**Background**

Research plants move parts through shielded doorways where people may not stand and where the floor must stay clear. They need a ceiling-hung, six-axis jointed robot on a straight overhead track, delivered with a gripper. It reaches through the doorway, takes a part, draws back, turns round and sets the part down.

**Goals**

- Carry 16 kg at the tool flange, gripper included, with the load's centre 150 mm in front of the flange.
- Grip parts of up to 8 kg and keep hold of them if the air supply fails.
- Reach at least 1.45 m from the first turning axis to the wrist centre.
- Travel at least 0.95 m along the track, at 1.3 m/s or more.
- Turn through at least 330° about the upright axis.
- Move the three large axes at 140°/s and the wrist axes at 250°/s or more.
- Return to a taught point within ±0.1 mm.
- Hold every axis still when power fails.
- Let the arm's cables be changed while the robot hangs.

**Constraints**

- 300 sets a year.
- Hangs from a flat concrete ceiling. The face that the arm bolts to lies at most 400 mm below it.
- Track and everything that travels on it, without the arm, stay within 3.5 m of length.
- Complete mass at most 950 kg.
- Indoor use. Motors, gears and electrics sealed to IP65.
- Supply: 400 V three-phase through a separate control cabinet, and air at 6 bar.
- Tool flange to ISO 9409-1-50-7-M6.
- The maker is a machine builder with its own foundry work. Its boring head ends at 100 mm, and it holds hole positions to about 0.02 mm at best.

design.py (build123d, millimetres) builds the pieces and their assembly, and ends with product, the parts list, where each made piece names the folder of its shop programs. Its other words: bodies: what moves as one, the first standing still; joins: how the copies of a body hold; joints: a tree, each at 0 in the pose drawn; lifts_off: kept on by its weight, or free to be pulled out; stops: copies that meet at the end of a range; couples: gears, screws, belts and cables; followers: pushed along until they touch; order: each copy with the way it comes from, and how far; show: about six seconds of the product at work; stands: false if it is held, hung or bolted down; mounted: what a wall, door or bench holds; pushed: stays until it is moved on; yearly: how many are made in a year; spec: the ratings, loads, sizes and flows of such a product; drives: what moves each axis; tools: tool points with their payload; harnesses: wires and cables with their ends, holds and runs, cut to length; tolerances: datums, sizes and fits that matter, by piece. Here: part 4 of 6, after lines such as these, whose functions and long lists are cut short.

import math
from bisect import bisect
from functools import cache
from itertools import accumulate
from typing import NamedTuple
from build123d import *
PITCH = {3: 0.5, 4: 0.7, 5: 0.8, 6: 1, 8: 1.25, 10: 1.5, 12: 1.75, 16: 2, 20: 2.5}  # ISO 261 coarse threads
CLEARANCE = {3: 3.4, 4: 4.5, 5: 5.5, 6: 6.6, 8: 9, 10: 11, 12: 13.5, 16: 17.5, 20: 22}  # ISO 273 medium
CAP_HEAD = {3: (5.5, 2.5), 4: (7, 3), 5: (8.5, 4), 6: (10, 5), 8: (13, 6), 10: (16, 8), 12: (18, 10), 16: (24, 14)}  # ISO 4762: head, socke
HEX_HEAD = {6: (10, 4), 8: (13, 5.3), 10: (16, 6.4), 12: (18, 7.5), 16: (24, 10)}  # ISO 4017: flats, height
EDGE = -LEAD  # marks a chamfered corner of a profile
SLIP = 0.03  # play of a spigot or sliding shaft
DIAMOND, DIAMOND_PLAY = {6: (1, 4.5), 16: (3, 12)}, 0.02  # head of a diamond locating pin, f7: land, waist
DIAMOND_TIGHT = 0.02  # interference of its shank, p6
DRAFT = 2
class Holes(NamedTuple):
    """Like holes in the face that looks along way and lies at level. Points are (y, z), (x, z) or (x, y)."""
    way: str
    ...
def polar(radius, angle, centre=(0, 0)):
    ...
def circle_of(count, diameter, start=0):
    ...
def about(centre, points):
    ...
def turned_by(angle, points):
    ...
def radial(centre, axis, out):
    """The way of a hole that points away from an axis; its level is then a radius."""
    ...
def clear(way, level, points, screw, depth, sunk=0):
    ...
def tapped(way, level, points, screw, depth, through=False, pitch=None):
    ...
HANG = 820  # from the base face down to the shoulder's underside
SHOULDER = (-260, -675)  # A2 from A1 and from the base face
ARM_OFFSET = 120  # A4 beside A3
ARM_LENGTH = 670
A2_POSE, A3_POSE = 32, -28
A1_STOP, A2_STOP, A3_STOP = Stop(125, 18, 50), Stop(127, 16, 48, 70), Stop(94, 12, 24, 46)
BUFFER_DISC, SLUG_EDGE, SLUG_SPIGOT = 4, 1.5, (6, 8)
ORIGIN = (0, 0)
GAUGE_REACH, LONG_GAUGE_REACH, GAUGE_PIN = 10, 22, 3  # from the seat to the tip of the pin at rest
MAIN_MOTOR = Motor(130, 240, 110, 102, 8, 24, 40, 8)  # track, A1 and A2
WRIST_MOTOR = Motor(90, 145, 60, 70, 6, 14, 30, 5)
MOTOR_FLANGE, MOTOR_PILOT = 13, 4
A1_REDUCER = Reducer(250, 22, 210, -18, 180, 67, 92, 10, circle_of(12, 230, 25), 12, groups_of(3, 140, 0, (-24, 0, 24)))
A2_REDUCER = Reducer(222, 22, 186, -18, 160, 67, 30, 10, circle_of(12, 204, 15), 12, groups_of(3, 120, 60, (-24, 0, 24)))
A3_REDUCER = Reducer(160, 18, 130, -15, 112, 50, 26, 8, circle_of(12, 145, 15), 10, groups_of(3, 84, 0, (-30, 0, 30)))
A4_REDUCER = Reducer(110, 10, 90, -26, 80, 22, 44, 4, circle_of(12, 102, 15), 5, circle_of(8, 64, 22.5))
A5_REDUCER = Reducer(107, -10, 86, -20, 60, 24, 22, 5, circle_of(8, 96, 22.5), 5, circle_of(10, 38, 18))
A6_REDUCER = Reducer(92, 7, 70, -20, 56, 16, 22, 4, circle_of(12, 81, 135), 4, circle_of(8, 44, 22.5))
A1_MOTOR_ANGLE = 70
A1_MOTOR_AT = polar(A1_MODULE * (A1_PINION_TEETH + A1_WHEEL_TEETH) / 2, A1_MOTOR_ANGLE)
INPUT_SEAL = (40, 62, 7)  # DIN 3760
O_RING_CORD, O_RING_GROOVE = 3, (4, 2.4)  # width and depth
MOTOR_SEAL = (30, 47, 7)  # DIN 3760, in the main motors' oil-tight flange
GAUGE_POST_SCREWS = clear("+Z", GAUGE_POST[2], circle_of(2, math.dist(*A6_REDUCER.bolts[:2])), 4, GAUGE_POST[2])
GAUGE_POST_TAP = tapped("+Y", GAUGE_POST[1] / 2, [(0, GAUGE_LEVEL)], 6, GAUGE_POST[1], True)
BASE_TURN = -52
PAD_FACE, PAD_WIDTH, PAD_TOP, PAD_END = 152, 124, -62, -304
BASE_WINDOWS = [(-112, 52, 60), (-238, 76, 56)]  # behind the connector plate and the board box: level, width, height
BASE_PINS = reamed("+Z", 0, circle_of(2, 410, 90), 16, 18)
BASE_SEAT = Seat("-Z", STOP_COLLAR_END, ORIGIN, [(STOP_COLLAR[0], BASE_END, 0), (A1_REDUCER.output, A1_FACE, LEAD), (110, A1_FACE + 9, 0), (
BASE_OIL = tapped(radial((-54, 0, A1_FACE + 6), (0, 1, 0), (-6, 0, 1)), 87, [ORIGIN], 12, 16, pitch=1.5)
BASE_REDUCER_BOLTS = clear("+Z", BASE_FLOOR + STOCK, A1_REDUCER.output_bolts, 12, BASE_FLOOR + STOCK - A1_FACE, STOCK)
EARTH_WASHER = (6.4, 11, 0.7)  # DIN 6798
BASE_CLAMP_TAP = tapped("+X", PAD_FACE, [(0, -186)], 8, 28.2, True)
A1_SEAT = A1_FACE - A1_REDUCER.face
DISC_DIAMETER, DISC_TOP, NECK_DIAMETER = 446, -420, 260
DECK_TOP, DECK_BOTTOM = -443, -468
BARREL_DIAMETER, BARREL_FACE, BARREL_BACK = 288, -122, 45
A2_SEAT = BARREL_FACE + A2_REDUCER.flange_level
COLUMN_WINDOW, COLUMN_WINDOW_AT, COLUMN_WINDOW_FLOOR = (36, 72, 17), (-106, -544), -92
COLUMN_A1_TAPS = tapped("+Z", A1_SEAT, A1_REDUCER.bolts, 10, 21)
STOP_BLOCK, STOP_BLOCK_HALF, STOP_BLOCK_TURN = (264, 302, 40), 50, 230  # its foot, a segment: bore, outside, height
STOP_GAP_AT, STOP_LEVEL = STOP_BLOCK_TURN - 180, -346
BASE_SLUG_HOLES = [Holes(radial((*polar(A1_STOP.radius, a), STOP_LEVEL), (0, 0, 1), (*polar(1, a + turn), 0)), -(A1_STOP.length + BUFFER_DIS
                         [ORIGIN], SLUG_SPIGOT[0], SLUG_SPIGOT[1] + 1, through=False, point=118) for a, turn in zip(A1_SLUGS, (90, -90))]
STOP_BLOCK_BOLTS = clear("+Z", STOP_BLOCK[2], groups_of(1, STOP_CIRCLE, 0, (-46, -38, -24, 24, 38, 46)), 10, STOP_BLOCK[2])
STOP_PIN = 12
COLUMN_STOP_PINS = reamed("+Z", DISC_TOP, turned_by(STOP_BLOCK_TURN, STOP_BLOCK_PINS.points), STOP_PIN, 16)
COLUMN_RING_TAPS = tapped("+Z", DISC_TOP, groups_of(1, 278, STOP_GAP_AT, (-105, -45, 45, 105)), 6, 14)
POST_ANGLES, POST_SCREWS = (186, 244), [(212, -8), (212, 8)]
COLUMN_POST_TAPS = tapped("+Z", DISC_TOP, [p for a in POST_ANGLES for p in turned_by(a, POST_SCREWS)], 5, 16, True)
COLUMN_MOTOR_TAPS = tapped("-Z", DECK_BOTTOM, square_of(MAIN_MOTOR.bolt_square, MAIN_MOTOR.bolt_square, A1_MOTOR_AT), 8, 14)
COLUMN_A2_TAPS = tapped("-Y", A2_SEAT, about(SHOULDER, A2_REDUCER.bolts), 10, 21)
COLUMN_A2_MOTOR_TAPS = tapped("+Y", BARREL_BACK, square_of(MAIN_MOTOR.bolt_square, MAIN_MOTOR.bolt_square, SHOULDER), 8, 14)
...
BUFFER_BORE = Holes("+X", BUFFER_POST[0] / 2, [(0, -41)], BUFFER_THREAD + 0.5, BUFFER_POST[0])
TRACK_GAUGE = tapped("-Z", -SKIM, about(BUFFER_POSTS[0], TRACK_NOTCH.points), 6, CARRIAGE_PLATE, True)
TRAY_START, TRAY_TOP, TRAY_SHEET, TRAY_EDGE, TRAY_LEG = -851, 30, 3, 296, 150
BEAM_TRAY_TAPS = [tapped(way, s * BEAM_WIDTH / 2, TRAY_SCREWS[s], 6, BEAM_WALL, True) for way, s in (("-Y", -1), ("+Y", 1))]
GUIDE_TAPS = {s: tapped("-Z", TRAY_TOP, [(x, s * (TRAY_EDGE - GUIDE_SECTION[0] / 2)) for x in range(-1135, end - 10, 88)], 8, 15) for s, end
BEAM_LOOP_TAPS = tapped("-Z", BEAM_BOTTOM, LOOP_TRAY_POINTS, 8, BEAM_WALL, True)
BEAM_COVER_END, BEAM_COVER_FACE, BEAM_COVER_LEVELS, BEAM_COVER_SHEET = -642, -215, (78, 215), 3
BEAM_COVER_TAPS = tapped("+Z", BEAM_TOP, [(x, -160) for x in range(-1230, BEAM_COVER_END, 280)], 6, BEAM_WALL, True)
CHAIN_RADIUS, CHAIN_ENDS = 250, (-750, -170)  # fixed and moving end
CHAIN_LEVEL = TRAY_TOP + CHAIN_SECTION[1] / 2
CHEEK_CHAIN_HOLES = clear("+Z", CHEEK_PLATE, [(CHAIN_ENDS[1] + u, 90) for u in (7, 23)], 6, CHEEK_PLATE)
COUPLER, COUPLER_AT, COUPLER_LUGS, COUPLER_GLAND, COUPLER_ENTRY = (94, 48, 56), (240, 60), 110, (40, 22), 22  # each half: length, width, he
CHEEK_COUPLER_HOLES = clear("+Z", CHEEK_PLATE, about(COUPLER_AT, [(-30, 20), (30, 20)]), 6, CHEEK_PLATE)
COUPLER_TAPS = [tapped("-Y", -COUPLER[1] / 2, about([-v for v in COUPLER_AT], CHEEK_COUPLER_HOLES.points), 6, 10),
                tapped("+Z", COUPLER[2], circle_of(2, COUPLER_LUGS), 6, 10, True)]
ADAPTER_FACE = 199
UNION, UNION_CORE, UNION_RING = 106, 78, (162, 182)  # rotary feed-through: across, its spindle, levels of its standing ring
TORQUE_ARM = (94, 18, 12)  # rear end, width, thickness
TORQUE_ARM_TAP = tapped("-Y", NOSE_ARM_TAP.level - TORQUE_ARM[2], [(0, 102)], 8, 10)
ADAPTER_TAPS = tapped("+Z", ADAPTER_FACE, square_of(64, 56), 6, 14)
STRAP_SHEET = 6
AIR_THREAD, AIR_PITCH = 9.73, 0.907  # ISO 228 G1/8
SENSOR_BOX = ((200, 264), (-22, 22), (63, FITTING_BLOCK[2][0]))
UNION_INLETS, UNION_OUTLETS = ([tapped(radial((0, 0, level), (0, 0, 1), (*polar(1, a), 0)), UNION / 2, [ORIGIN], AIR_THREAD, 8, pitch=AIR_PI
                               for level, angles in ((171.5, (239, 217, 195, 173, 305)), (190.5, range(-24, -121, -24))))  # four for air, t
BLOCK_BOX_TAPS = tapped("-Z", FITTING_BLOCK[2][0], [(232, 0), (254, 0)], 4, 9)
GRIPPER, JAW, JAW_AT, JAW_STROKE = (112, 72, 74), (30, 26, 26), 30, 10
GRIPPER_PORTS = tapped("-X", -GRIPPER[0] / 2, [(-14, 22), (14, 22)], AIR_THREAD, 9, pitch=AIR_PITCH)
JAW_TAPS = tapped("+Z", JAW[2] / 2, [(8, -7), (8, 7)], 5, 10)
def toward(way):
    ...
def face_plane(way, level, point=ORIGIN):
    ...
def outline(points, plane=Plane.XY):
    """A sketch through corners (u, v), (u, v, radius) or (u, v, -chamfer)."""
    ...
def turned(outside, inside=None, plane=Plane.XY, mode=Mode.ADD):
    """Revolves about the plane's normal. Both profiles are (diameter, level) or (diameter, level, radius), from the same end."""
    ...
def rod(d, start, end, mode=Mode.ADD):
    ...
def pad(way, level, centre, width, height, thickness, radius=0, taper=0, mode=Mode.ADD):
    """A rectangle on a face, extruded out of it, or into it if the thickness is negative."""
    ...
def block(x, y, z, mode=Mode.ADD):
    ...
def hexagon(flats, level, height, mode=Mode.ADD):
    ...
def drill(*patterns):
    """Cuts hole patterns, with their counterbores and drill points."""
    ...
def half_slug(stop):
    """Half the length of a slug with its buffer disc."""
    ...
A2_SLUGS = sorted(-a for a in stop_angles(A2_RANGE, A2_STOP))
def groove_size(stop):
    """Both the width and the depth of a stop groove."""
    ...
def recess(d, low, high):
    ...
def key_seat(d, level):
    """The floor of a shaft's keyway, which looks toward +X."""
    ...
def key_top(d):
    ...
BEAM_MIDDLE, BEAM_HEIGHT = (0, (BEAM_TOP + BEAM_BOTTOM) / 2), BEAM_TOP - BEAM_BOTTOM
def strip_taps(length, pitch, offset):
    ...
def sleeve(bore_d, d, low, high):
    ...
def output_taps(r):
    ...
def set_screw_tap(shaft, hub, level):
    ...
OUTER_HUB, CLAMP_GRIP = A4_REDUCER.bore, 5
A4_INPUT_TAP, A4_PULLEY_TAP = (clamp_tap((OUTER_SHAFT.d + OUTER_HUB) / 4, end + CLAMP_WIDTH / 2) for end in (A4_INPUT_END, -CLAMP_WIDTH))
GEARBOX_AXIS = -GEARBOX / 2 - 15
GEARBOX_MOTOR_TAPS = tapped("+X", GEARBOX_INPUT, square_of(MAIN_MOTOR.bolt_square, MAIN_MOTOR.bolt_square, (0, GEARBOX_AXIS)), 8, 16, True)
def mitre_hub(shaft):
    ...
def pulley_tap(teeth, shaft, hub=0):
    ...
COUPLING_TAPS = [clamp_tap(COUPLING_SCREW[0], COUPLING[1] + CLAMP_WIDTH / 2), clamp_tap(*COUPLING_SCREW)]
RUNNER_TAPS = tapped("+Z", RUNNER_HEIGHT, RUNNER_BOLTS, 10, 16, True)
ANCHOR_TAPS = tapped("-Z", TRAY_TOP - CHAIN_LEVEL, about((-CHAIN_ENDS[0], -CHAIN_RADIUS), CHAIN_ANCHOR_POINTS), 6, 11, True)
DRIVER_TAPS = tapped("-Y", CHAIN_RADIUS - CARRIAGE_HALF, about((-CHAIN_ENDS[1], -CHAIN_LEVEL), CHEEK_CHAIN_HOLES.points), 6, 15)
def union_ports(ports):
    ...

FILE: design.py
def make_union_ring():
    """The half of the feed-through that stands with the swing nose, held by its torque arm."""
    (rear, width, thickness), low, high = TORQUE_ARM, UNION_RING[0] + 0.05, UNION_RING[1] - 0.05
    with BuildPart() as ring:
        block((-width / 2, width / 2), (TORQUE_ARM_TAP.level, 0), (rear, low + thickness))
        rod(-2 * NOSE_ARM_TAP.level, (0, 0, rear), (0, 0, high), Mode.SUBTRACT)
        turned([(UNION, low, -1), (UNION, high, -1)], [(UNION_CORE + 0.1, low), (UNION_CORE + 0.1, high)])
        drill(TORQUE_ARM_TAP, clear("-Y", TORQUE_ARM_TAP.level, NOSE_ARM_TAP.points, 6, thickness + 1, 2))
        union_ports(UNION_INLETS)
    return ring.part


def make_gripper_body():
    with BuildPart() as gripper:
        pad("+Z", 0, ORIGIN, *GRIPPER, 6)
        for s in (-1, 1):
            # a T-slot for each jaw, two grooves a side for the switches
            reach = (s * (JAW_AT - JAW[0] / 2 - JAW_STROKE), s * (JAW_AT + JAW[0] / 2))
            block(reach, (-JAW[1] / 2 - 0.05, JAW[1] / 2 + 0.05), (GRIPPER[2] - JAW[2] / 2 - 0.05, GRIPPER[2]), Mode.SUBTRACT)
            block(reach, (-JAW[1] / 2 - 5.05, JAW[1] / 2 + 5.05), (GRIPPER[2] - JAW[2] / 2 - 0.05, GRIPPER[2] - 5.95), Mode.SUBTRACT)
            for level in (16, 36):
                block((-GRIPPER[0], GRIPPER[0]), (s * GRIPPER[1] / 2, s * (GRIPPER[1] / 2 - 2)), (level, level + 5), Mode.SUBTRACT)
        drill(clear("+Z", GRIPPER[2], ADAPTER_TAPS.points, 6, GRIPPER[2], GRIPPER[2] - 12), GRIPPER_PORTS)
    return gripper.part


def make_gripper_jaw():
    with BuildPart() as jaw:
        Box(*JAW)
        pad("+Z", -JAW[2] / 2, ORIGIN, JAW[0], JAW[1] + 10, 7)
        drill(JAW_TAPS)
    return jaw.part


FITTING_HEIGHT = 22


def make_push_in_fitting(elbow=False):
    with BuildPart() as fitting:
        turned([(AIR_THREAD, -6, EDGE), (AIR_THREAD, 0), (13, 0), (13, FITTING_HEIGHT - 4), (10, FITTING_HEIGHT - 4), (10, FITTING_HEIGHT - 2), (14, FITTING_HEIGHT - 2), (14, FITTING_HEIGHT)])
        hexagon(14, 0, 6)
        if elbow:
            rod(14, (-7.5, 0, FITTING_HEIGHT - 1), (FITTING_HEIGHT, 0, FITTING_HEIGHT - 1))
            rod(6, (-3.5, 0, FITTING_HEIGHT - 1), (FITTING_HEIGHT, 0, FITTING_HEIGHT - 1), Mode.SUBTRACT)
        rod(5, (0, 0, -6), (0, 0, FITTING_HEIGHT), Mode.SUBTRACT)
    return fitting.part


def make_sensor_box():
    with BuildPart() as box:
        block(*SENSOR_BOX)
        fillet(box.edges().filter_by(Axis.X), 4)
        for y in (-11, 11):
            rod(12, (SENSOR_BOX[0][0], y, 78), (SENSOR_BOX[0][0] - 10, y, 78))
        drill(clear("-Z", SENSOR_BOX[2][0], BLOCK_BOX_TAPS.points, 4, SENSOR_BOX[2][1] - SENSOR_BOX[2][0], 19))
    return box.part


def make_pipe_clamp(d, stand, width=18, post=12):
    """A lined two-screw clamp round the X axis, stand above the face that its M8 stud goes into."""
    with BuildPart() as clamp:
        turned([(8, -9, EDGE), (8, 0), (post, 0), (post, stand)])
        hexagon(post + 1, 0, 5)
        rod(d + 7, (-width / 2, 0, stand), (width / 2, 0, stand))
        block((-width / 2 + 2, width / 2 - 2), (-d / 2 - 14, d / 2 + 14), (stand - 3, stand + 3))
        for s in (-1, 1):
            rod(7, (0, s * (d / 2 + 9), stand - 6), (0, s * (d / 2 + 9), stand + 7))
        rod(d, (-width, 0, stand), (width, 0, stand), Mode.SUBTRACT)
    return clamp.part


def make_standoff(d, length, stud):
    with BuildPart() as standoff:
        hexagon(CAP_HEAD[d][0], 0, length)
        turned([(d, -stud, -0.3), (d, 0)])
        rod(d, (0, 0, length), (0, 0, length - 2 * d), Mode.SUBTRACT)
    return standoff.part


def make_gauge_cartridge(reach):
    """The sprung pin is drawn at rest; the gauge that is screwed on in place of the cap pushes it out by up to 5."""
    with BuildPart() as cartridge:
        turned([(GAUGE_PIN, -reach, -1.2), (GAUGE_PIN, -7), (6, -7, EDGE), (6, 0), (10, 0), (10, 10), (13, 10), (13, 18, -1)])
        hexagon(12, 0, 5)
    return cartridge.part


def make_oil_plug():
    with BuildPart() as plug:
        turned([(12, -10, -1), (12, 0)])
        hexagon(6, 0, -5, Mode.SUBTRACT)
    return plug.part


def make_breather():
    """Its valve is left undrawn."""
    with BuildPart() as breather:
        turned([(12, -10, -1), (12, 0), (10, 0), (10, 9), (13, 9), (13, 14, 2)])
        hexagon(13, 0, 6)
        rod(4, (0, 0, -10), (0, 0, 9), Mode.SUBTRACT)
        rod(2, (-6, 0, 7.5), (6, 0, 7.5), Mode.SUBTRACT)
    return breather.part


def make_power_socket():
    with BuildPart() as socket:
        pad("+Z", 0, ORIGIN, *POWER_SOCKET[:2], 5, 4)
        pad("+Z", 0, ORIGIN, POWER_CUTOUT[0] + 8, POWER_CUTOUT[1] + 4, POWER_SOCKET[2], 4)
        pad("+Z", 0, ORIGIN, POWER_CUTOUT[0] - 1, POWER_CUTOUT[1] - 1, -16, 3)
        drill(clear("+Z", 5, POWER_SOCKET_SCREWS, 4, 5))
    return socket.part


def make_coupler_socket():
    """The inserts of both halves are left undrawn."""
    length, _, height = COUPLER
    with BuildPart() as socket:
        pad("+Z", 0, ORIGIN, *COUPLER, 5)
        pad("+Z", height, ORIGIN, COUPLER_LUGS + 16, 18, -COUPLER_TAPS[1].depth, 8)
        rod(COUPLER_GLAND[0], (0, 0, COUPLER_ENTRY), (-length / 2 - COUPLER_GLAND[1], 0, COUPLER_ENTRY))
        drill(*COUPLER_TAPS)
    return socket.part


def make_coupler_hood():
    lugs = COUPLER_TAPS[1]
    with BuildPart() as hood:
        pad("+Z", 0, ORIGIN, *COUPLER, 5, DRAFT)
        pad("+Z", 0, ORIGIN, COUPLER_LUGS + 16, 18, lugs.depth, 8)
        turned([(COUPLER_GLAND[0], COUPLER[2]), (COUPLER_GLAND[0], COUPLER[2] + COUPLER_GLAND[1], 4)])
        drill(clear("+Z", lugs.depth, lugs.points, lugs.d, lugs.depth))
    return hood.part


def make_cable_gland():
    with BuildPart() as gland:
        turned([(GLAND_TAPS.d, -GLAND_THREAD, EDGE), (GLAND_TAPS.d, 0), (13, 0), (13, GLAND_LENGTH, 3)])
        for level in (0, 8):
            hexagon(14, level, 4)
        recess(RESOLVER_CABLE, -GLAND_THREAD, GLAND_LENGTH)
    return gland.part


def make_edge_trim():
    top = CHEEK_OUTLINE[2][1]
    with BuildPart() as trim:
        pad("+X", EDGE_TRIM[0], (top - 2, CHEEK_PLATE / 2), 10, CHEEK_PLATE + 5, EDGE_TRIM[1] - EDGE_TRIM[0], 2.4)
        block(EDGE_TRIM, (0, top), (0, CHEEK_PLATE), Mode.SUBTRACT)
    return trim.part


def make_window_grommet():
    width, height, radius = COLUMN_WINDOW
    with BuildPart() as grommet:
        for wall, mode in ((0, Mode.ADD), (4, Mode.SUBTRACT)):
            pad("+Z", 0, ORIGIN, width - 2 * wall, height - 2 * wall, 18, radius - wall, mode=mode)
    return grommet.part


def make_tunnel_liner(tunnel, cut):
    mouth, end = map(Vector, tunnel)
    upright = Plane((mouth.X, mouth.Y, 0), (end.X - mouth.X, end.Y - mouth.Y, 0), (end - mouth).cross(Vector(0, 0, 1)))
    with BuildPart() as liner:
        for d, mode in ((LINK_TUNNEL, Mode.ADD), (LINK_TUNNEL - 2 * LINER_WALL, Mode.SUBTRACT)):
            rod(d, mouth, end, mode)
        extrude(outline(cut, upright), LINK_TUNNEL, both=True, mode=Mode.INTERSECT)
    return liner.part


def make_m12_socket(poles):
    with BuildPart() as socket:
        turned([(16, -8, EDGE), (16, 0), (13, 0), (13, 14, EDGE)])
        hexagon(18, 0, 4)
        drill(Holes("+Z", 14, {4: circle_of(4, 5), 8: [*circle_of(7, 5.5), ORIGIN], 12: circle_of(9, 5.8) + circle_of(3, 2.2)}[poles], 0.8, 4))
    return socket.part


def make_range_switch():
    with BuildPart() as switch:
        pad("-Z", 0, ORIGIN, *SWITCH_SIZE, 4)
        rod(18, (0, 0, -26), (-SWITCH_SIZE[0] / 2 - 20, 0, -26))
        rod(12, (0, 0, -46), (0, SWITCH_SIZE[1] / 2 + 10, -46))
        drill(clear("-Z", -SWITCH_SIZE[2], about((-SWITCH_AT, 0), RING_ARM_SWITCH_TAPS.points), 5, SWITCH_SIZE[2], SWITCH_SIZE[2] - 7))
    return switch.part


# ---------------------------------------------------------------- bought: fasteners


def make_cap_screw(d, length):
    head, socket = CAP_HEAD[d]
    with BuildPart() as screw:
        turned([(d, -length, -0.1 * d), (d, 0), (head, 0), (head, d, -0.1 * d)])
        hexagon(socket, d, -0.55 * d, Mode.SUBTRACT)
    return screw.part


def make_hex_bolt(d, length):
    with BuildPart() as bolt:
        hexagon(HEX_HEAD[d][0], 0, HEX_HEAD[d][1])
        turned([(d, -length, EDGE), (d, 0)])
    return bolt.part


def make_set_screw(d, length):
    with BuildPart() as screw:
        turned([(d, -length, -0.12 * d), (d, 0)])
        hexagon(d / 2, 0, -0.4 * length, Mode.SUBTRACT)
    return screw.part


def make_earth_washer():
    bore_d, d, thickness = EARTH_WASHER
    return sleeve(bore_d, d, 0, thickness)


def make_nut(flats, height):
    with BuildPart() as nut:
        hexagon(flats, 0, height)
        recess(STUD, 0, height)
    return nut.part


def make_pin(d, length):
    with BuildPart() as pin:
        turned([(d, 0, EDGE), (d, length, EDGE)])
    return pin.part

def make_diamond_pin(d, length, shank):
    root, head, (land, waist) = d + DIAMOND_TIGHT, d - DIAMOND_PLAY, DIAMOND[d]
    reach = math.sqrt(head ** 2 - land ** 2) / 2
    relief = [(0, waist / 2), (reach, land / 2), (d, d), (-d, d), (-reach, land / 2)]
    with BuildPart() as pin:
        turned([(root, 0, EDGE), (root, shank), (head, shank), (head, length, EDGE)])
        for side in (0, 180):
            extrude(outline(turned_by(side, relief), Plane.XY.offset(shank)), length - shank, mode=Mode.SUBTRACT)
    return pin.part


def make_hanger_stud():
    with BuildPart() as bar:
        turned([(STUD, -STUD_LENGTH, EDGE), (STUD, 0)])
    return bar.part


def make_buffer_pad(size):
    with BuildPart() as buffer:
        pad("+Z", 0, ORIGIN, *size)
    return buffer.part


def make_buffer_disc(stop):
    with BuildPart() as buffer:
        rod(stop.slug - 2, (0, 0, 0), (0, 0, BUFFER_DISC))
    return buffer.part


# ---------------------------------------------------------------- the list of pieces

ORANGE, BLACK, GREY, SILVER, ZINC = "#f26a0d paint", "black paint", "#3c3e3d paint", "#b4b8bc paint", "zinc steel"
CAST, ALLOY, MILD, TEMPERED, GEAR_STEEL = "aluminium A356", "aluminium 6061-T6", "mild steel S235", "alloy steel 42CrMo4", "case-hardening steel 16MnCr5"
PIECES = {}


def threads(*patterns):
    return [{"male": False, "d": h.d, "pitch": h.pitch, "from": list(face.origin), "to": list(face.offset(-h.depth).origin)}
            for h in patterns for face in (face_plane(h.way, h.level, p) for p in h.points)]


def stud(d, length, pitch=None):
    return [{"male": True, "d": d, "pitch": pitch or PITCH[d], "from": [0, 0, 0], "to": [0, 0, -length]}]


def made(material, finish, *names):
    for name in names:
        PIECES[name] = {"folder": name.lower().replace(" ", "_"), "material": material, "finish": finish}


def bought(name, what, material, finish, grams, tapping=(), **more):
    PIECES[name] = {"bought": what, "material": material, "finish": finish, "grams": grams, **({"threads": tapping} if tapping else {}), **more}


made("ductile iron", ORANGE, "Base")
made(CAST, ORANGE, "Column", "Link arm", "Arm")
made(CAST, SILVER, "Fork")
made(CAST, BLACK, "Cam ring")
made("steel C45", ORANGE, "Shoulder cover", "Elbow cover")  # they spread the load of the reducers' screws
made(ALLOY, ORANGE, "Wrist housing", "Belt housing")
made(ALLOY, SILVER, "Bearing cap", "Wrist collar", "Wrist cover", "Reducer cover", "Swing body", "Swing nose")
made(ALLOY, "aluminium", "Wrist hub", "Bearing cartridge", "Long cartridge", "Fitting block", "Finger")
made(ALLOY, BLACK, "Board box", "Connector box", "Ring arm")
made(TEMPERED, "bright steel", "Tool flange", "Cable tube")
made(TEMPERED, "ground steel", "Cross shaft", "Long cross shaft", "Nose shaft", "Seal ring")
made("hardened shaft steel", "ground steel", "Outer shaft", "Middle shaft", "Inner shaft")
made(GEAR_STEEL, "bright steel", "A1 pinion")
made("aluminium 1050-H14", "aluminium", "Base slug", "Shoulder slug", "Elbow slug")
made("structural steel S355", GREY, "Beam", "Rail strip", "Rack strip")
made(MILD, GREY, "End plate", "Hanger bar", "Buffer post", "Buffer striker", "Loop tray", "Chain tray", "Anchor tray", "Beam cover")
made(MILD, ORANGE, "Ceiling plate", "Jack lug", "Stud block", "Carriage plate", "Carriage cheek", "Cheek hatch", "Belt lid", "Service cover")
made(MILD, BLACK, "Trip post", "Connector plate")
made("structural steel S355", ZINC, "Stop ring")
made(TEMPERED, ZINC, "Stop block")
made(MILD, ZINC, "Chain guide", "Anchor guide", "Runner pad", "Tool strap", "Gauge post", "Gland plate")
made("free-cutting steel 11SMnPb30", ZINC, "Cable stay")
made("rubber NBR", "black rubber", "Cover gasket", "Reducer gasket", "Finger pad")
made("FR4", "green", "Resolver board")
PIECES["Cable stay"]["threads"] = stud(STAY[0][0], -STAY[0][1])
PIECES["Column"]["threads"] = threads(COLUMN_STAY_TAP)

for name, what, grams in (("Main", "AC servo motor 130, 400 V 2.8 kW, 9 N m, 6 A, 4500 rpm at most, with oil-tight shaft seal, 24 V spring brake, resolver and PTC thermal protector", 14000),
                          ("Elbow", "AC servo motor 110, 400 V 1.5 kW, 4.8 N m, 3.4 A, with 24 V spring brake, resolver and PTC thermal protector", 8400),
                          ("Wrist", "AC servo motor 90, 400 V 0.7 kW, 1.6 N m, 1.7 A, with 24 V spring brake, resolver and PTC thermal protector", 3800)):
    for part, material, finish, share in (("case", "aluminium", BLACK, 0.25), ("stator", "steel", "copper", 0.4), ("rotor", "steel", "bright steel", 0.22),
                                          ("brake", "steel", "blackened steel", 0.11), ("resolver", "steel", "brass", 0.02)):
        bought(f"{name} motor {part}", what, material, finish, round(grams * share))
bought("Main motor seal", PIECES["Main motor case"]["bought"], "rubber FKM", "black rubber", 12)
for axis, size, what, grams in (("A1", A1_REDUCER, "cycloidal reducer, hollow unit 100C with main bearings, 35.7 to 1, 980 N m", (8500, 11000, 3600)),
                                ("A2", A2_REDUCER, "cycloidal reducer, unit 125N with main bearings, 125 to 1, 1225 N m", (6400, 7500, 700)),
                                ("A3", A3_REDUCER, "cycloidal reducer, unit 42N with main bearings, 125 to 1, 412 N m", (2600, 3700, 700)),
                                ("A4", A4_REDUCER, "strain wave reducer, hollow unit 25 with crossed roller bearing, 80 to 1, 63 N m, tilting moment 258 N m", (720, 1050, 330)),
                                ("A5", A5_REDUCER, "strain wave reducer, unit 25 with crossed roller bearing and input shaft, 80 to 1, 63 N m", (800, 650, 150)),
                                ("A6", A6_REDUCER, "strain wave reducer, unit 20 with crossed roller bearing, 50 to 1, 25 N m", (430, 470, 80))):
    bought(f"{axis} reducer case", what, "alloy steel", "grey steel", grams[0])
    bought(f"{axis} reducer output", what, "alloy steel", "bright steel", grams[1], threads(output_taps(size)))
    bought(f"{axis} reducer input", what, "alloy steel", "blackened steel", grams[2], threads(A4_INPUT_TAP) if axis == "A4" else ())
for axis, size in (("A1", A1_REDUCER), ("A2", A2_REDUCER), ("A3", A3_REDUCER)):
    bought(f"{axis} O ring", f"O-ring {size.body - 6} x {O_RING_CORD}, NBR 70", "rubber NBR", "black rubber", 5)
bought("Motor O ring", f"O-ring 70 x {O_RING_CORD}, NBR 70", "rubber NBR", "black rubber", 2)
TRACK_GEARBOX = "right-angle bevel planetary gearbox 130, 7 to 1, 200 N m"
bought("Gearbox case", TRACK_GEARBOX, "aluminium", BLACK, 4500, threads(GEARBOX_MOTOR_TAPS))
bought("Gearbox output", TRACK_GEARBOX, "alloy steel", "bright steel", 3500)
bought("Gearbox input", TRACK_GEARBOX, "alloy steel", "bright steel", 700)
GUIDEWAY = "profile rail 30, 1920 long, with two flanged carriages of 38.7 kN"
bought("Rail", GUIDEWAY, "bearing steel", "ground steel", 8580)
bought("Runner block", GUIDEWAY, "bearing steel", "ground steel", 1090, threads(RUNNER_TAPS))
bought("Rack", "helical rack, module 3, right-handed, 30 x 40 x 2000, hardened, ground on teeth and all sides, quality 6", "steel C45", "ground steel", 16400)
bought("Track pinion", "helical pinion, module 3, 22 teeth, left-handed, case-hardened and ground, quality 6, bore 32 with keyway", "alloy steel", "ground steel", 970, threads(TRACK_PINION_SCREW))
bought("Track buffer", "safety shock absorber M45x1.5, stroke 50, 1360 J, with lock ring", "steel", "blackened steel", 1400, stud(BUFFER_THREAD, BUFFER_LENGTH - BUFFER_REACH, BUFFER_PITCH))
bought("Lock ring", "slotted lock nut M45x1.5", "steel", "blackened steel", 62, threads(tapped("+Z", LOCK_RING[1], [ORIGIN], BUFFER_THREAD, LOCK_RING[1], True, BUFFER_PITCH)))
bought("Cheek washer", "large washer ISO 7093, 10.5 x 30 x 2.5", "steel", "blackened steel", 12)
ENERGY_CHAIN = "energy chain 52 x 45, R 250, closed, with two strain relief ends"
bought("Energy chain", ENERGY_CHAIN, "PA6-GF30", "black plastic", 960)
bought("Chain anchor", ENERGY_CHAIN, "PA6-GF30", "black plastic", 65, threads(ANCHOR_TAPS))
bought("Chain driver", ENERGY_CHAIN, "PA6-GF30", "black plastic", 405, threads(DRIVER_TAPS))
bought("Tray spacer", "spacer sleeve 9 x 20 x 64", "steel", ZINC, 125)
bought("Cover spacer", "spacer sleeve 6.4 x 20 x 18", "steel", ZINC, 40)
for shaft in (SHAFT, MIDDLE_SHAFT.d):
    bought(f"Mitre gear {shaft}", f"mitre gear, module 2, 22 teeth, case-hardened and lapped, bore {shaft} with keyway", "alloy steel", "blackened steel", 80, threads(set_screw_tap(shaft, mitre_hub(shaft), MITRE_SCREW)))
    bought(f"Gear shim {shaft}", f"ground shim ring {shaft} x {shaft + 3.5} x {SHIM}", "spring steel", "ground steel", shaft / 10)
bought("Key", "parallel key DIN6885 A 3 x 3 x 12, steel C45", "steel C45", "bright steel", 0.8)
PULLEYS = {"Motor pulley": (MOTOR_TEETH, WRIST_MOTOR.shaft, A5_PULLEY - MOTOR_FACE - 7), "A4 shaft pulley": (SHAFT_TEETH, OUTER_SHAFT.d), "A5 shaft pulley": (SHAFT_TEETH, MIDDLE_SHAFT.d),
           "Cross pulley": (WRIST_TEETH, SHAFT), "Wrist pulley": (WRIST_TEETH, SHAFT), "Pivot pulley": (PIVOT_TEETH, SHAFT)}
for name, size in PULLEYS.items():
    bought(name, f"timing pulley T5, {size[0]} teeth, bore {size[1]}" + (f", hub {size[2]} long" if size[2:] else ""), "aluminium 6061", "aluminium", 2 * size[0], threads(pulley_tap(*size)))
for name, length in (("Motor belt", 355), ("A5 belt", 510), ("A6 belt", 410)):
    bought(name, f"timing belt T5, 10 wide, endless, {length} long", "rubber", "black rubber", round(length / 42), flexible=True)
bought("Belt tensioner", "eccentric tension roller 32 x 13, sealed", "steel", "bright steel", 72)
for name, length in TENSIONER_SPACERS.items():
    bought(name, f"spacer sleeve 4.3 x 12 x {length}", "steel", ZINC, round(0.77 * length))
bought("Steady bush", "plain bearing bush 10 x 13 x 15, carbon-filled PTFE, runs dry to 5 m/s", "PTFE", "black plastic", 1.7)
bought("Coupling", "metal bellows coupling 14 to 10 with clamp hubs, 4.5 N m, takes 0.2 of offset", "aluminium", "aluminium", 50, threads(*COUPLING_TAPS))
PIECES["Motor washer"] = {"bought": "ISO7089 M5", "finish": ZINC}
for size in ("6000", "6804"):
    PIECES[f"Bearing {size} inner"] = PIECES[f"Bearing {size} outer"] = {"bought": f"BEARING {size}"}
for size, grams in (("6806", 26), ("61814", 140)):
    for ring, share in (("inner", 0.35), ("outer", 0.65)):
        bought(f"Bearing {size} {ring}", "thin section ball bearing {} x {} x {}, sealed".format(*BALL_BEARINGS[size]), "bearing steel", "bright steel", round(grams * share))
for ring, grams in (("inner", 180), ("outer", 220)):
    bought(f"Bearing A4 {ring}", "crossed roller bearing {} x {} x {}, preloaded, static axial rating 96 kN".format(*A4_BEARING), "bearing steel", "bright steel", grams)
for size, grams in (("HK2010", 12), ("HK1010", 4)):
    bought(f"Needle bearing {size}", f"drawn cup needle bearing {size}", "bearing steel", "bright steel", grams)
for name, size, grams in (("Input seal", INPUT_SEAL, 20), ("Tube seal", TUBE_SEAL, 42), ("A4 seal", OUTPUT_SEAL, 40), ("Middle seal", MIDDLE_SEAL, 8), ("Gear seal", GEAR_SEAL, 5)):
    bought(name, "rotary shaft seal {} x {} x {}, type A, nbr".format(*size), "rubber NBR", "black rubber", grams)
bought("Circlip", "internal circlip DIN 472 26 x 1.2", "spring steel", "blackened steel", 1.2, flexible=True)
bought("Shaft circlip", "external circlip DIN 471 20 x 1.2", "spring steel", "blackened steel", 1.3, flexible=True)
bought("Inner seal", "lip sealing ring G 10 x 14 x 3 for needle bearings, nbr", "rubber NBR", "black rubber", 0.5)
bought("Earth washer", "serrated lock washer DIN 6798 A 6.4", "spring steel", ZINC, 0.4)
bought("Window grommet", "oval cable grommet sleeve 36 x 72 x 18", "rubber NBR", "black rubber", 15)
bought("Edge trim", "edge protection profile for 12 plate, 170 long", "rubber NBR", "black rubber", 18)
for name, grams in (("Shoulder liner", 19), ("Elbow liner", 29)):
    bought(name, f"polyurethane sleeve 58 x 52, 80 Shore A, cut on the slant for the {name.split()[0].lower()}", "rubber", ORANGE.replace("paint", "plastic"), grams)
bought("Wrist buffer", "polyurethane buffer pad 24 x 40 x 3, 92 Shore A", "rubber", "black rubber", 4)
for name, reach, grams in (("Gauge cartridge", GAUGE_REACH, 14), ("Long gauge cartridge", LONG_GAUGE_REACH, 15)):
    bought(name, f"mastering gauge cartridge M6 with cap, pin {reach} long", "steel", "stainless steel", grams, stud(6, 7))
bought("Oil plug", "magnetic screw plug DIN 906 M12x1.5", "steel", ZINC, 7, stud(12, 10, 1.5))
bought("Breather", "breather valve M12x1.5 with taper thread, opens at 0.2 bar", "brass", "nickel", 18, stud(12, 10, 1.5))
ROTARY_UNION = "rotary feed-through for flange ISO 9409-1-50, four air passages G1/8 and four slip rings 24 V 2 A, with torque arm"
bought("Union spindle", ROTARY_UNION, "aluminium", "aluminium", 520, threads(ADAPTER_TAPS, *UNION_OUTLETS[:4]))
bought("Union ring", ROTARY_UNION, "aluminium", "aluminium", 330, threads(TORQUE_ARM_TAP, *UNION_INLETS[:4]))
PARALLEL_GRIPPER = "parallel gripper 110 with double-acting pneumatic cylinder of bore 50, rack-synchronised, 6 bar, 1100 N, with a spring that keeps the grip without air and two jaw switches"
bought("Gripper body", PARALLEL_GRIPPER, "aluminium", "aluminium", 1300, threads(GRIPPER_PORTS))
bought("Gripper jaw", PARALLEL_GRIPPER, "steel", "bright steel", 160, threads(JAW_TAPS))
bought("Air fitting", "push-in fitting G1/8 for 8 mm tube, self-sealing", "brass", "nickel", 14, stud(AIR_THREAD, 6, AIR_PITCH))
bought("Air elbow", "push-in elbow G1/8 for 8 mm tube, swivelling", "brass", "nickel", 22, stud(AIR_THREAD, 6, AIR_PITCH))
bought("Sensor box", "sensor distributor, M12 in and out", "PBT-GF30", "#b8302c plastic", 120)
CLAMPS = {"Carriage clamp": (30, 32), "Feed clamp": (18, 20), "Hanging clamp": (18, 80), "Base clamp": (22, 20), "Inner clamp": (22, 100), "Column clamp": (33, 88), "Arm clamp": (33, 30), "Arch clamp": (15, 18),
          "Elbow clamp": (33, 57), "Earth clamp": (4.6, 20), "Hose guide": (40, 32), "Tool clamp": (20, 56), "Guide ring": (96, 64, 24), "Rear ring": (96, 248, 24, 18)}  # bore, stand-off, width, post
for name, size in CLAMPS.items():
    bought(name, f"lined pipe clamp {size[0]} on a stud M8, {size[1]} to the middle", "steel", "blackened steel" if name == "Elbow clamp" else ZINC, 2 * size[0] + size[1] // 3 + 10, stud(8, 9))
STANDOFFS = {"Tie post": (6, 50, 10), "Board standoff": (3, BOARD_STANDOFF, 6)}  # thread, length, stud
for name, (d, length, tail) in STANDOFFS.items():
    bought(name, f"hexagon standoff M{d} x {length}, male and female", "steel", ZINC, round(length * d * d / 55), stud(d, tail) + threads(tapped("+Z", length, [ORIGIN], d, 2 * d)))
bought("Power socket", "heavy-duty bulkhead socket, 12 poles and a leading earth contact, 500 V 16 A, potted at the rear", "aluminium", BLACK, 120)
MODULES = "for 24 poles and two leading earth contacts, 500 V 16 A, and four air lines of 8"
bought("Coupler socket", f"heavy-duty modular socket {MODULES}", "aluminium", BLACK, 450, threads(*COUPLER_TAPS))
bought("Coupler hood", f"heavy-duty modular plug with screw locking, {MODULES}", "aluminium", BLACK, 400)
bought("Cable gland", "EMC cable gland M12x1.5 for 3.5 to 7, IP68", "brass", "nickel", 14, stud(GLAND_TAPS.d, GLAND_THREAD, GLAND_TAPS.pitch))
for name, poles in SIGNAL_SOCKETS.items():
    bought(name, f"screened panel socket M12, {poles} poles, thread M16x1.5", "brass", "nickel", 20, stud(16, 8, 1.5))
bought("Range switch", "inductive safety switch 24 V, two channels, senses to 8 mm, M12 plug", "PBT-GF30", "black plastic", 130)
bought("Anchor bolt", "concrete screw anchor 16 x 100, drawn to the ceiling's face", "steel", ZINC, 70)  # its 80 in the concrete are left out
for name, what in (("Hanger stud", f"ROD M{STUD}x{STUD_LENGTH} 8.8"), ("Nut M20", "ISO4032 M20"), ("Lock nut M20", "ISO4035 M20"), ("Washer M20", "ISO7089 M20"), ("Washer M8", "ISO7089 M8")):
    PIECES[name] = {"bought": what, "finish": ZINC}
PINS = {"Base pin": (16, 32), "Stop block pin": (STOP_PIN, 40), "Housing pin": (6, 20)}
for name, (d, length) in PINS.items():
    PIECES[name] = {"bought": f"ISO2338 {d}x{length}"}
DIAMOND_PINS = {"Diamond pin": (*PINS["Base pin"], BASE_PINS.depth), "Tool pin": (6, 16, 10)}  # diameter, length, shank
for (name, (d, length, shank)), grams in zip(DIAMOND_PINS.items(), (41, 3)):
    bought(name, f"diamond locating pin, hardened, shank {d} p6 x {shank}, head {d} f7 x {length - shank} with lands of {DIAMOND[d][0]}", "steel", "ground steel", grams)
for name, stop, grams in (("Stop buffer", A1_STOP, 1), ("Shoulder buffer", A2_STOP, 0.7), ("Elbow buffer", A3_STOP, 0.4)):
    bought(name, f"polyurethane buffer disc {stop.slug - 2} x {BUFFER_DISC}, 92 Shore A", "rubber", "black rubber", grams)

# ---------------------------------------------------------------- places, bodies and the order of assembly

# Screws are class 12.9 and bolts 8.8. They, the nuts, the set screws, the stay and the clamps' studs go in with threadlocker
# Bearing cups take retaining compound; covers, boxes, cartridges and reducer faces without a gasket take flange sealant
PLACES, BODIES, JOINS = {}, {"frame": []}, []
FASTENERS = {"Screw": ("ISO4762", "blackened steel"), "Painted screw": ("ISO4762", ORANGE), "Bolt": ("ISO4017", ZINC), "Set screw": ("ISO4026", "blackened steel")}


def on(frame, way, level, point=ORIGIN, turn=0):
    return frame * face_plane(way, level, point).location * Rot(0, 0, turn)


def mouths(frame, holes, out=0, turn=0):
    return [on(frame, holes.way, holes.level, p, turn) * Pos(0, 0, out) for p in holes.points]


def behind(frame, holes, turn=0):
    """The far mouth of a through hole."""
    return mouths(frame, holes, -holes.depth, turn)[0] * Rot(180, 0, 0)


def point(frame, *local):
    return [round(v, 4) for v in (frame * Pos(*(local or (0, 0, 0)))).position]


def heading(frame, way="+Z"):
    return [round(v, 7) for v in (frame * Pos(toward(way) if isinstance(way, str) else Vector(way).normalized())).position - frame.position]


def fit(piece, body, *places):
    """Gives a piece copies on a body, and returns their names."""
    known = PLACES.setdefault(piece, [])
    names = [f"{piece}-{len(known) + k + 1}" for k in range(len(places))]
    known += places
    BODIES.setdefault(body, []).extend(names)
    return names


def last(piece):
    return f"{piece}-{len(PLACES[piece])}"


def step(names, frame, travel=40, way="+Z"):
    return {"put": names, "from": heading(frame, way), "travel": travel}


def put(piece, body, places, travel=40, way="+Z", join=None):
    places = places if isinstance(places, list) else [places]
    names = fit(piece, body, *places)
    JOINS.extend([name, *join] for name in names if join)
    return step(names, places[0], travel, way)


def group(name, steps, frame, travel, way="+Z"):
    return [{"group": name, "steps": [{"put": steps[0]["put"]}, *steps[1:]]}, step([f"@{name}"], frame, travel, way)]


def screws(body, frame, holes, length, grip=None, kind="Screw", travel=None):
    """Screws for a pattern: in its counterbores, or with their heads grip above its tapped holes."""
    d = holes.d if holes.kind == "tap" else next(size for size, hole in CLEARANCE.items() if hole == holes.d)
    name = f"{kind} M{d}x{length}"
    PIECES[name] = {"bought": f"{FASTENERS[kind][0]} M{d}x{length}", "finish": FASTENERS[kind][1]}
    return put(name, body, mouths(frame, holes, grip if grip is not None else -holes.head[1] if holes.head else 0), travel or length + 2)


def set_screw(body, frame, tap, tip):
    """A set screw whose tip bears at the radius tip."""
    length = 6 if tap.d == 4 else 10
    return screws(body, frame, tap, length, tip + length - abs(tap.level), "Set screw", 25)


def bearing(size, inner_body, outer_body, frame, travel, seat=None, shaft=None, way="+Z"):
    rings = fit(f"Bearing {size} inner", inner_body, frame) + fit(f"Bearing {size} outer", outer_body, frame)
    JOINS.extend([ring, other, "press"] for ring, other in zip(rings, (shaft, seat)) if other)
    return step(rings, frame, travel, way)


def motor(size, body, rotor_body, frame, turn=0):
    fixed = [name for part in ("case", "stator", "brake", "resolver") for name in fit(f"{size} motor {part}", body, frame)]
    if size == "Main":
        fixed += fit("Main motor seal", body, frame * Pos(0, 0, MOTOR_PILOT - MOTOR_SEAL[2]))
    return step(fixed + fit(f"{size} motor rotor", rotor_body, frame * Rot(0, 0, turn)), frame, 60, "-Z")


def reducer(axis, bodies, case, output, inlet=None, travel=60, way="+Z"):
    parts = zip(("case", "output", "input"), bodies, (case, output, inlet or case))
    return step([name for part, body, frame in parts for name in fit(f"{axis} reducer {part}", body, frame)], case, travel, way)


def main_reducer(axis, size, bodies, case, output, inlet=None):
    steps = [reducer(axis, bodies, case, output, inlet), put(f"{axis} O ring", bodies[0], case * Pos(0, 0, size.back / 2), 160, "-Z")]
    return group(f"{axis} reducer", steps, case, 200)


def key(body, frame, shaft, level):
    return put("Key", body, frame * key_seat(shaft, level).location, 6)


def clamp(body, frame, tap, hub, shaft, travel=30):
    JOINS.append([hub, shaft, "clamp"])
    return screws(body, frame, tap, 12, CLAMP_GRIP, travel=travel)


def pulley(name, body, frame, travel=30, way="+Z"):
    """A pulley on its key; a motor's shaft comes with one."""
    teeth, shaft, *hub = PULLEYS[name]
    keys = [] if hub else [key(body, frame, shaft, PULLEY_KEY if way == "+Z" else PULLEY_WIDTH - PULLEY_KEY)]
    return [*keys, put(name, body, frame, travel, way), set_screw(body, frame, pulley_tap(teeth, shaft, *hub), (shaft - SLIP) / 2 if hub else key_top(shaft))]


def mitre_gear(shaft, body, frame, way="-Z"):
    """The gear is pushed against its shim, and a set screw on the key keeps it there."""
    shim = put(f"Gear shim {shaft}", body, frame * Pos(0, 0, MITRE_BACK), 30, way)
    gear = [key(body, frame, shaft, MITRE_KEY), put(f"Mitre gear {shaft}", body, frame, 30, way),
            set_screw(body, frame, set_screw_tap(shaft, mitre_hub(shaft), MITRE_SCREW), key_top(shaft))]
    return [shim, *gear] if way == "-Z" else [*gear, shim]


def gauge_post(body, frame, screw=30):
    steps = [put("Gauge post", body, frame), put("Gauge cartridge", body, mouths(frame, GAUGE_POST_TAP))]
    return [*group(f"{body} gauge", steps, frame, 25), screws(body, frame, GAUGE_POST_SCREWS, screw)]


def slugs(name, buffer, body, stop, seats, casting, travel, way):
    """Each slug takes its buffer disc, and is glued onto its seat."""
    steps = []
    for k, seat in enumerate(seats, 1):
        pair = [put(name, body, seat, join=(casting, "glue")), put(buffer, body, seat * Pos(0, 0, stop.length), 10, join=(last(name), "glue"))]
        steps += group(f"{name.lower()} {k}", pair, seat, travel, way)
    return steps


def groove_ends(face, stop, angles):
    """The seats of the slugs in a groove, with X out of it. A straight slug lies a little inside the groove's middle."""
    radius = stop.radius - half_slug(stop) ** 2 / (4 * stop.radius)
    return [face * radial((*polar(radius, a), -groove_size(stop) / 2), (0, 0, 1), (*polar(1, a + turn), 0)).offset(-half_slug(stop)).location for a, turn in zip(angles, (90, -90))]


def earth_bolt(body, frame, tap, travel=None):
    return [put("Earth washer", body, mouths(frame, tap), travel or 40), screws(body, frame, tap, 8, EARTH_WASHER[2], "Bolt", travel)]


def belt(name, body, frame):
    return {"put": fit(name, body, frame), "in_place": "wound"}


def geared_shaft(name, housing, shaft, body, shaft_body, frame, top=CARTRIDGE_TOP, bare=()):
    """After the steps on the bare housing, a shaft with two bearings goes into it, and takes a circlip, a seal and a mitre gear."""
    first = put(housing, body, frame)
    spindle = [put(shaft, shaft_body, frame)]
    spindle += [bearing("6000", shaft_body, body, frame * Pos(0, 0, level), 85, shaft=last(shaft), way=way) for level, way in ((GEAR_BEARING, "-Z"), (top - CIRCLIP_DEPTH - BEARING_WIDTH, "+Z"))]
    steps = [first, *bare, *group(f"{name} spindle", spindle, frame, 115), put("Circlip", body, frame * Pos(0, 0, top - CIRCLIP_DEPTH + 0.05), 80),
             put("Gear seal", body, on(frame, "-Z", top), 80, "-Z", (last(housing), "press")), *mitre_gear(SHAFT, shaft_body, frame)]
    return group(name, steps, frame, 60)


TOP = Pos(0, 0, HANG)
BASE = TOP * Rot(0, 0, BASE_TURN)
LINK = on(TOP, "-Y", 0, SHOULDER, 180 - A2_POSE)
ARM = on(LINK, "+Z", 0, ELBOW, -A3_POSE)
SHAFTS = on(ARM, "+X", 0, A4_AXIS)
WRIST = on(ARM, "-Z", 0, (ARM_LENGTH, ARM_OFFSET))
HAND = SHAFTS * Pos(0, 0, ARM_LENGTH)
A1_MOTOR = on(TOP, "+Z", DECK_BOTTOM, A1_MOTOR_AT)
A2_MOTOR = on(TOP, "-Y", BARREL_BACK, SHOULDER)
A3_MOTOR = on(ARM, "+Z", ELBOW_BARREL_BACK, turn=180)
A4_MOTOR, A5_MOTOR, A6_MOTOR = (on(ARM, "+X", seat.level, seat.centre, -90) for seat in MOTOR_SEATS)
A5_CARTRIDGE, A6_CARTRIDGE, PIVOT = on(WRIST, "+Z", 0, (A5_CROSS, 0)), on(WRIST, "-Z", 0, (A6_CROSS, 0)), on(WRIST, "-Z", 0)
DRIVE = on(TOP, "+Z", 0, DRIVE_AT)
MESH_LUG = on(TOP, "+Z", -SKIM, (DRIVE_AT[0], MESH_JACK))
TRACK_MOTOR = on(DRIVE, "-X", GEARBOX_INPUT, (0, GEARBOX_AXIS), 180)
NEAR_CHEEK, FAR_CHEEK = on(TOP, "-Y", -CARRIAGE_HALF), on(TOP, "-Y", CARRIAGE_HALF + CHEEK_PLATE)
CHAIN_ANCHOR, CHAIN_DRIVER = (TOP * Pos(x, s * CHAIN_RADIUS, CHAIN_LEVEL) for x, s in zip(CHAIN_ENDS, (1, -1)))
PLATE = on(BASE, "+X", PAD_FACE, (0, BASE_WINDOWS[0][0]))
GLANDS = on(BASE, "+X", PAD_FACE, (0, BOX_LEVEL))
COUPLER_PLACE = TOP * Pos(COUPLER_AT[0], COUPLER[1] / 2 - CARRIAGE_HALF, COUPLER_AT[1])
BOARD_PLACE = on(BASE, "-X", BOX_FLOOR - BOARD_STANDOFF, (0, BOX_LEVEL))
RING_HOLDER = on(BASE, "+Z", SIDE_BOX_BOTTOM, RING_ARM_AT, RING_ARM_TURN)
SWITCH = RING_HOLDER * Pos(SWITCH_AT, 0, RING_ARM[2][0])
GRIPPER_PLACE = HAND * Pos(0, 0, ADAPTER_FACE + STRAP_SHEET)
JAWS = [GRIPPER_PLACE * Rot(0, 0, turn) * Pos(JAW_AT, 0, GRIPPER[2]) for turn in (0, 180)]

def hanger_steps():
    corners = [on(TOP, "+Z", CEILING_LEVEL, (x, s * STUD_ROW), 90 + 90 * s) for x in HANGERS for s in (-1, 1)]
    steps = [{"put": fit("Ceiling plate", "frame", *corners)}]
    for k, at in enumerate(corners, 1):
        steps += [put("Jack lug", "frame", at, way="-Z", join=(f"Ceiling plate-{k}", "weld")),  # MAG fillet weld
                  put("Anchor bolt", "frame", mouths(at, CEILING_ANCHORS)), put("Stud block", "frame", at, 70, "-Z"), screws("frame", at, STUD_BLOCK_BOLTS, 35),
                  screws("frame", at, JACK_TAP, 40, 40 + JACK_TAP.level + STUD_BLOCK[1] / 2, "Bolt")]
    studs = [m for at in corners for m in mouths(at, STUD_BLOCK_TAPS)]
    bar = CEILING_LEVEL - STUD_BLOCK[2] - BEAM_TOP
    steps.append(put("Hanger stud", "frame", [m * Pos(0, 0, STUD_LENGTH - 26) for m in studs]))
    top, washer, nut = bar - HANGER_BAR[2], STUD_WASHER[2], STUD_NUT[1]
    stack = (("Nut M20", 0), ("Nut M20", top - washer - nut), ("Washer M20", top - washer), ("Washer M20", bar), ("Nut M20", bar + washer), ("Lock nut M20", bar + washer + nut))
    steps += [put(name, "frame", [m * Pos(0, 0, down) for m in studs], STUD_LENGTH - down) for name, down in stack[:3]]
    lower = [{"put": fit(name, "frame", *[m * Pos(0, 0, down) for m in studs if s * m.position.Y > 0]), "path": [[0, 0, down - STUD_LENGTH], [0, 150 * s, 0]]}
             for name, down in stack[3:] for s in (-1, 1)]
    return steps, lower


def track_steps():
    f, c = "frame", "carriage"
    steps = [put("Beam", f, TOP)]
    steps += [put("End plate", f, on(TOP, way, x, BEAM_MIDDLE), join=("Beam-1", "weld")) for way, x in zip(("-X", "+X"), BEAM_ENDS)]  # MAG fillet weld
    rails = [on(TOP, "-Z", RAIL_SEAT, (RAIL_ENDS[0] + (k + 0.5) * RAIL_STRIP[0], s * (RAIL_GAUGE / 2 - RAIL_STRIP[2])), 90 + 90 * s) for s in (-1, 1) for k in (0, 1)]
    rack = [on(TOP, "-Z", RAIL_SEAT, (RACK_START + (k + 0.5) * RACK_STRIP[0], RACK_BACK)) for k in (0, 1)]
    posts = [on(TOP, "+Z", BEAM_BOTTOM, at, turn) for at, turn in zip(BUFFER_POSTS, (0, 180))]
    steps += [put(name, f, at, join=("Beam-1", "weld")) for name, places in (("Rail strip", rails), ("Rack strip", rack)) for at in places]  # MAG stitch welds on both sides
    steps += [put("Buffer post", f, posts, way="-Z", join=("Beam-1", "weld")),  # MAG fillet weld of 6 all round
              *[put("Track buffer", f, mouths(post, BUFFER_BORE), 125) for post in posts], *[put("Lock ring", f, behind(post, BUFFER_BORE), 70) for post in posts],
              put("Hanger bar", f, [TOP * Pos(x, 0, BEAM_TOP) for x in HANGERS]), screws(f, TOP, BEAM_HANGER_TAPS, 35, HANGER_BAR[2]),
              put("Rail", f, [on(TOP, "-Z", RAIL_SEAT, (0, s * RAIL_GAUGE / 2)) for s in (-1, 1)]), *[screws(f, at, strip_taps(*RAIL_STRIP), 25, 14) for at in rails],
              put("Runner block", c, [on(TOP, "-Z", RAIL_SEAT, at) for at in RUNNERS], 1400, "+X"),
              put("Rack", f, TOP * Pos(RACK_START, 0, 0), 50, "-Z"), *[screws(f, at, strip_taps(*RACK_STRIP), 50, RACK_BOLTS.depth) for at in rack],
              put("Chain tray", f, TOP, way="-Y"), put("Anchor tray", f, TOP, way="+Y"), *[screws(f, TOP, taps, 16, TRAY_SHEET) for taps in BEAM_TRAY_TAPS],
              put("Tray spacer", f, mouths(TOP, BEAM_LOOP_TAPS)), put("Loop tray", f, TOP, way="-Z"),
              screws(f, TOP, BEAM_LOOP_TAPS, 80, BEAM_BOTTOM - TRAY_TOP + TRAY_SHEET, "Bolt"),
              put("Earth washer", f, mouths(TOP, BEAM_EARTH_TAP)), screws(f, TOP, BEAM_EARTH_TAP, 12, EARTH_WASHER[2], "Bolt"), put("Earth clamp", f, mouths(TOP, BEAM_CLAMP_TAP)),
              put("Chain guide", f, TOP, way="-Y"), put("Anchor guide", f, TOP, way="+Y"), *[put("Washer M8", f, mouths(TOP, taps, TRAY_SHEET)) for taps in GUIDE_TAPS.values()],
              *[screws(f, TOP, taps, 16, TRAY_SHEET + GUIDE_WASHER[2], "Bolt") for taps in GUIDE_TAPS.values()],
              put("Cover spacer", f, mouths(TOP, BEAM_COVER_TAPS)), put("Beam cover", f, TOP, way="-Y"), screws(f, TOP, BEAM_COVER_TAPS, 35, BEAM_COVER_LEVELS[1] - BEAM_TOP),
              put("Chain anchor", f, CHAIN_ANCHOR), screws(f, CHAIN_ANCHOR, ANCHOR_TAPS, 12, TRAY_SHEET, "Bolt"),
              {"put": fit("Energy chain", f, TOP), "in_place": "threaded"}]
    plate = [put("Carriage plate", c, TOP), put("Jack lug", c, MESH_LUG, way="-Z", join=("Carriage plate-1", "weld")),  # MAG fillet weld
             put("Buffer striker", c, on(TOP, "+Z", PAD_SEAT, STRIKER_AT)), screws(c, TOP, CARRIAGE_STRIKER_BOLTS, 25),
             put("Runner pad", c, [on(TOP, "+Z", PAD_SEAT, at) for at in RUNNERS]), put("Long gauge cartridge", c, mouths(TOP, TRACK_GAUGE))]
    steps += [*group("carriage plate", plate, TOP, 80, "-Z"), screws(c, TOP, CARRIAGE_RUNNER_BOLTS, 45)]
    for cheek, taps, way in zip((NEAR_CHEEK, FAR_CHEEK), CARRIAGE_CHEEK_TAPS, ("+Z", "-Z")):
        steps += [put("Carriage cheek", c, cheek, way=way), put("Cheek washer", c, mouths(TOP, taps, CHEEK_PLATE)), screws(c, TOP, taps, 30, CHEEK_PLATE + CHEEK_WASHER[2], "Bolt")]
    steps += [put("Cheek hatch", c, [on(NEAR_CHEEK, "+Z", CHEEK_PLATE, at) for at in HATCHES]), screws(c, NEAR_CHEEK, CHEEK_HATCH_TAPS, 12, HATCH[2], "Bolt"),
              put("Edge trim", c, NEAR_CHEEK, 20, "+Y", ("Carriage cheek-1", "glue")), put("Chain driver", c, CHAIN_DRIVER, 80), screws(c, NEAR_CHEEK, CHEEK_CHAIN_HOLES, 25),
              put("Carriage clamp", c, mouths(NEAR_CHEEK, CHEEK_CLAMP_TAP, turn=90)[:1]), put("Feed clamp", c, mouths(NEAR_CHEEK, CHEEK_CLAMP_TAP, turn=90)[1:]),
              put("Hanging clamp", c, mouths(TOP, CARRIAGE_CLAMP_TAP, turn=-50)),
              put("Coupler socket", c, COUPLER_PLACE, 80), screws(c, NEAR_CHEEK, CHEEK_COUPLER_HOLES, 20)]
    gearbox = [{"put": fit("Gearbox case", c, DRIVE) + fit("Gearbox output", "track pinion", DRIVE) + fit("Gearbox input", "track rotor", TRACK_MOTOR)},
               put("Track pinion", "track pinion", DRIVE, 60), set_screw("track pinion", DRIVE, TRACK_PINION_SCREW, (GEARBOX_SHAFT - SLIP) / 2)]
    built, way_in = group("track gearbox", gearbox, DRIVE, 100, "-Z")
    way_in |= {"lead": -round(TOOTH_PITCH * TRACK_TEETH / math.tan(math.radians(RACK_HELIX)), 1), "at": point(DRIVE, 0, 0, 0)}
    steps += [built, way_in, screws(c, TOP, CARRIAGE_DRIVE_TAPS, 30, MOTOR_FLANGE, travel=180),
              screws(c, MESH_LUG, JACK_TAP, 50, 50 + JACK_TAP.level, "Bolt"),
              motor("Main", c, "track rotor", TRACK_MOTOR), screws(c, DRIVE, GEARBOX_MOTOR_TAPS, 25, MOTOR_FLANGE)]
    return steps


def a1_steps():
    c, k = "carriage", "column"
    case = TOP * Pos(0, 0, A1_SEAT)
    steps = [put("Column", k, TOP), put("Cable tube", k, TOP, 80, join=("Column-1", "press")),
             {"put": fit("Inner clamp", k, behind(TOP, COLUMN_INNER_TAP, 90)), "path": [[0, 10, 0], [12, 0, 0], [0, 330, 0]]},
             *main_reducer("A1", A1_REDUCER, (k, c, "A1 wheel"), case, BASE * Pos(0, 0, A1_SEAT), case * Rot(0, 0, A1_MOTOR_ANGLE)),
             screws(k, TOP, COLUMN_A1_TAPS, 40, A1_REDUCER.flange_level),
             put("Stop block pin", k, mouths(TOP, COLUMN_STOP_PINS, -COLUMN_STOP_PINS.depth), join=("Column-1", "press")),
             put("Cam ring", k, TOP, 140), screws(k, TOP, COLUMN_RING_TAPS, 20, RING_FOOT),
             put("Trip post", k, [on(TOP, "+Z", DISC_TOP, turn=a) for a in POST_ANGLES]), screws(k, TOP, COLUMN_POST_TAPS, 12, POST_SHEET)]
    stop = on(TOP, "+Z", DISC_TOP + RING_FOOT, turn=STOP_BLOCK_TURN)
    steps += [put("Stop block", k, stop, 110), screws(k, stop, STOP_BLOCK_BOLTS, 65, travel=130),
              put("Stop ring", "stop ring", on(case, "+Z", A1_REDUCER.flange_level + A1_REDUCER.screw + 0.05, turn=STOP_GAP_AT), 60)]
    pins = zip(("Base pin", "Diamond pin"), mouths(BASE, BASE_PINS, -BASE_PINS.depth))
    base = [put("Base", c, BASE), *slugs("Base slug", "Stop buffer", c, A1_STOP, [mouths(BASE, hole)[0] for hole in BASE_SLUG_HOLES], "Base-1", 12, "+Z"),
            put("Tube seal", c, on(BASE, "-Z", BASE_SEAT.steps[3][1]), join=("Base-1", "press")), put("Breather", c, mouths(BASE, BASE_OIL, -1)),
            put("Base clamp", c, behind(BASE, BASE_CLAMP_TAP), 15),
            *[put(name, c, at, join=("Base-1", "press")) for name, at in pins]]
    return steps + [*group("base", base, BASE, 60), screws(c, BASE, BASE_REDUCER_BOLTS, 40), put("Long gauge cartridge", k, mouths(TOP, A1_GAUGE))]


def a1_drive_steps():
    k, mesh = "column", A1_MOTOR_ANGLE + 90
    pinion_place = A1_MOTOR * Rot(0, 0, mesh)
    drive = [motor("Main", k, "A1 rotor", A1_MOTOR, mesh), put("A1 pinion", "A1 rotor", pinion_place), set_screw("A1 rotor", pinion_place, PINION_SCREW, (MAIN_MOTOR.shaft - SLIP) / 2)]
    return [put("Motor O ring", k, A1_MOTOR * Pos(0, 0, MOTOR_PILOT + O_RING_GROOVE[1] / 2), way="-Z"), *group("A1 drive", drive, A1_MOTOR, 120, "-Z"),
            screws(k, TOP, COLUMN_MOTOR_TAPS, 25, MOTOR_FLANGE), put("Oil plug", k, mouths(TOP, COLUMN_A1_OIL))]


def a2_steps():
    k, case = "column", on(TOP, "-Y", A2_SEAT, SHOULDER)
    steps = [*slugs("Shoulder slug", "Shoulder buffer", k, A2_STOP, groove_ends(on(TOP, "-Y", BARREL_FACE, SHOULDER), A2_STOP, A2_SLUGS), "Column-1", 30, "+X"),
             *gauge_post(k, on(TOP, "-Y", BARREL_FACE, A2_GAUGE_AT, A2_GAUGE_ANGLE - 90)),
             *main_reducer("A2", A2_REDUCER, (k, "link", "A2 rotor"), case, LINK * Pos(0, 0, -A2_SEAT)), screws(k, TOP, COLUMN_A2_TAPS, 40, A2_REDUCER.flange_level),
             put("Input seal", k, A2_MOTOR * Pos(0, 0, 7), way="-Z", join=("Column-1", "press")),
             motor("Main", k, "A2 rotor", A2_MOTOR), screws(k, TOP, COLUMN_A2_MOTOR_TAPS, 25, MOTOR_FLANGE), put("Oil plug", k, mouths(TOP, COLUMN_OIL[0]))]
    link = [put("Link arm", "link", LINK), *gauge_post("link", on(LINK, "-Z", ELBOW_FACE, A3_GAUGE_AT, 90)), *earth_bolt("link", LINK, LINK_EARTH_TAP, 90),
            *[put(name, "link", LINK, 70, Vector(mouth) - Vector(end), ("Link arm-1", "glue")) for name, (mouth, end) in zip(("Shoulder liner", "Elbow liner"), LINK_TUNNELS)]]
    cover = LINK * Pos(0, 0, SHOULDER_FLOOR)
    stay = mouths(TOP, COLUMN_STAY_TAP)[0]
    return steps + [*group("link arm", link, LINK, 80), put("Shoulder cover", "link", cover), screws("link", cover, SHOULDER_COVER_BOLTS, 50, kind="Painted screw"),
                    put("Tie post", "link", mouths(LINK, LINK_TIE_TAP)), screws(k, TOP, COLUMN_PAD_TAPS, 16, kind="Bolt"), screws(k, TOP, COLUMN_RIB_TAP, 8, kind="Bolt"),
                    put("Cable stay", k, stay), put("Column clamp", k, mouths(stay, STAY_TAP)),
                    put("Window grommet", k, on(TOP, "-Y", -100, COLUMN_WINDOW_AT), join=("Column-1", "glue")),
                    put("Arch clamp", k, on(TOP, "-Z", DISC_TOP - 16, COLUMN_CLAMP_TAP.points[0]), 12)]
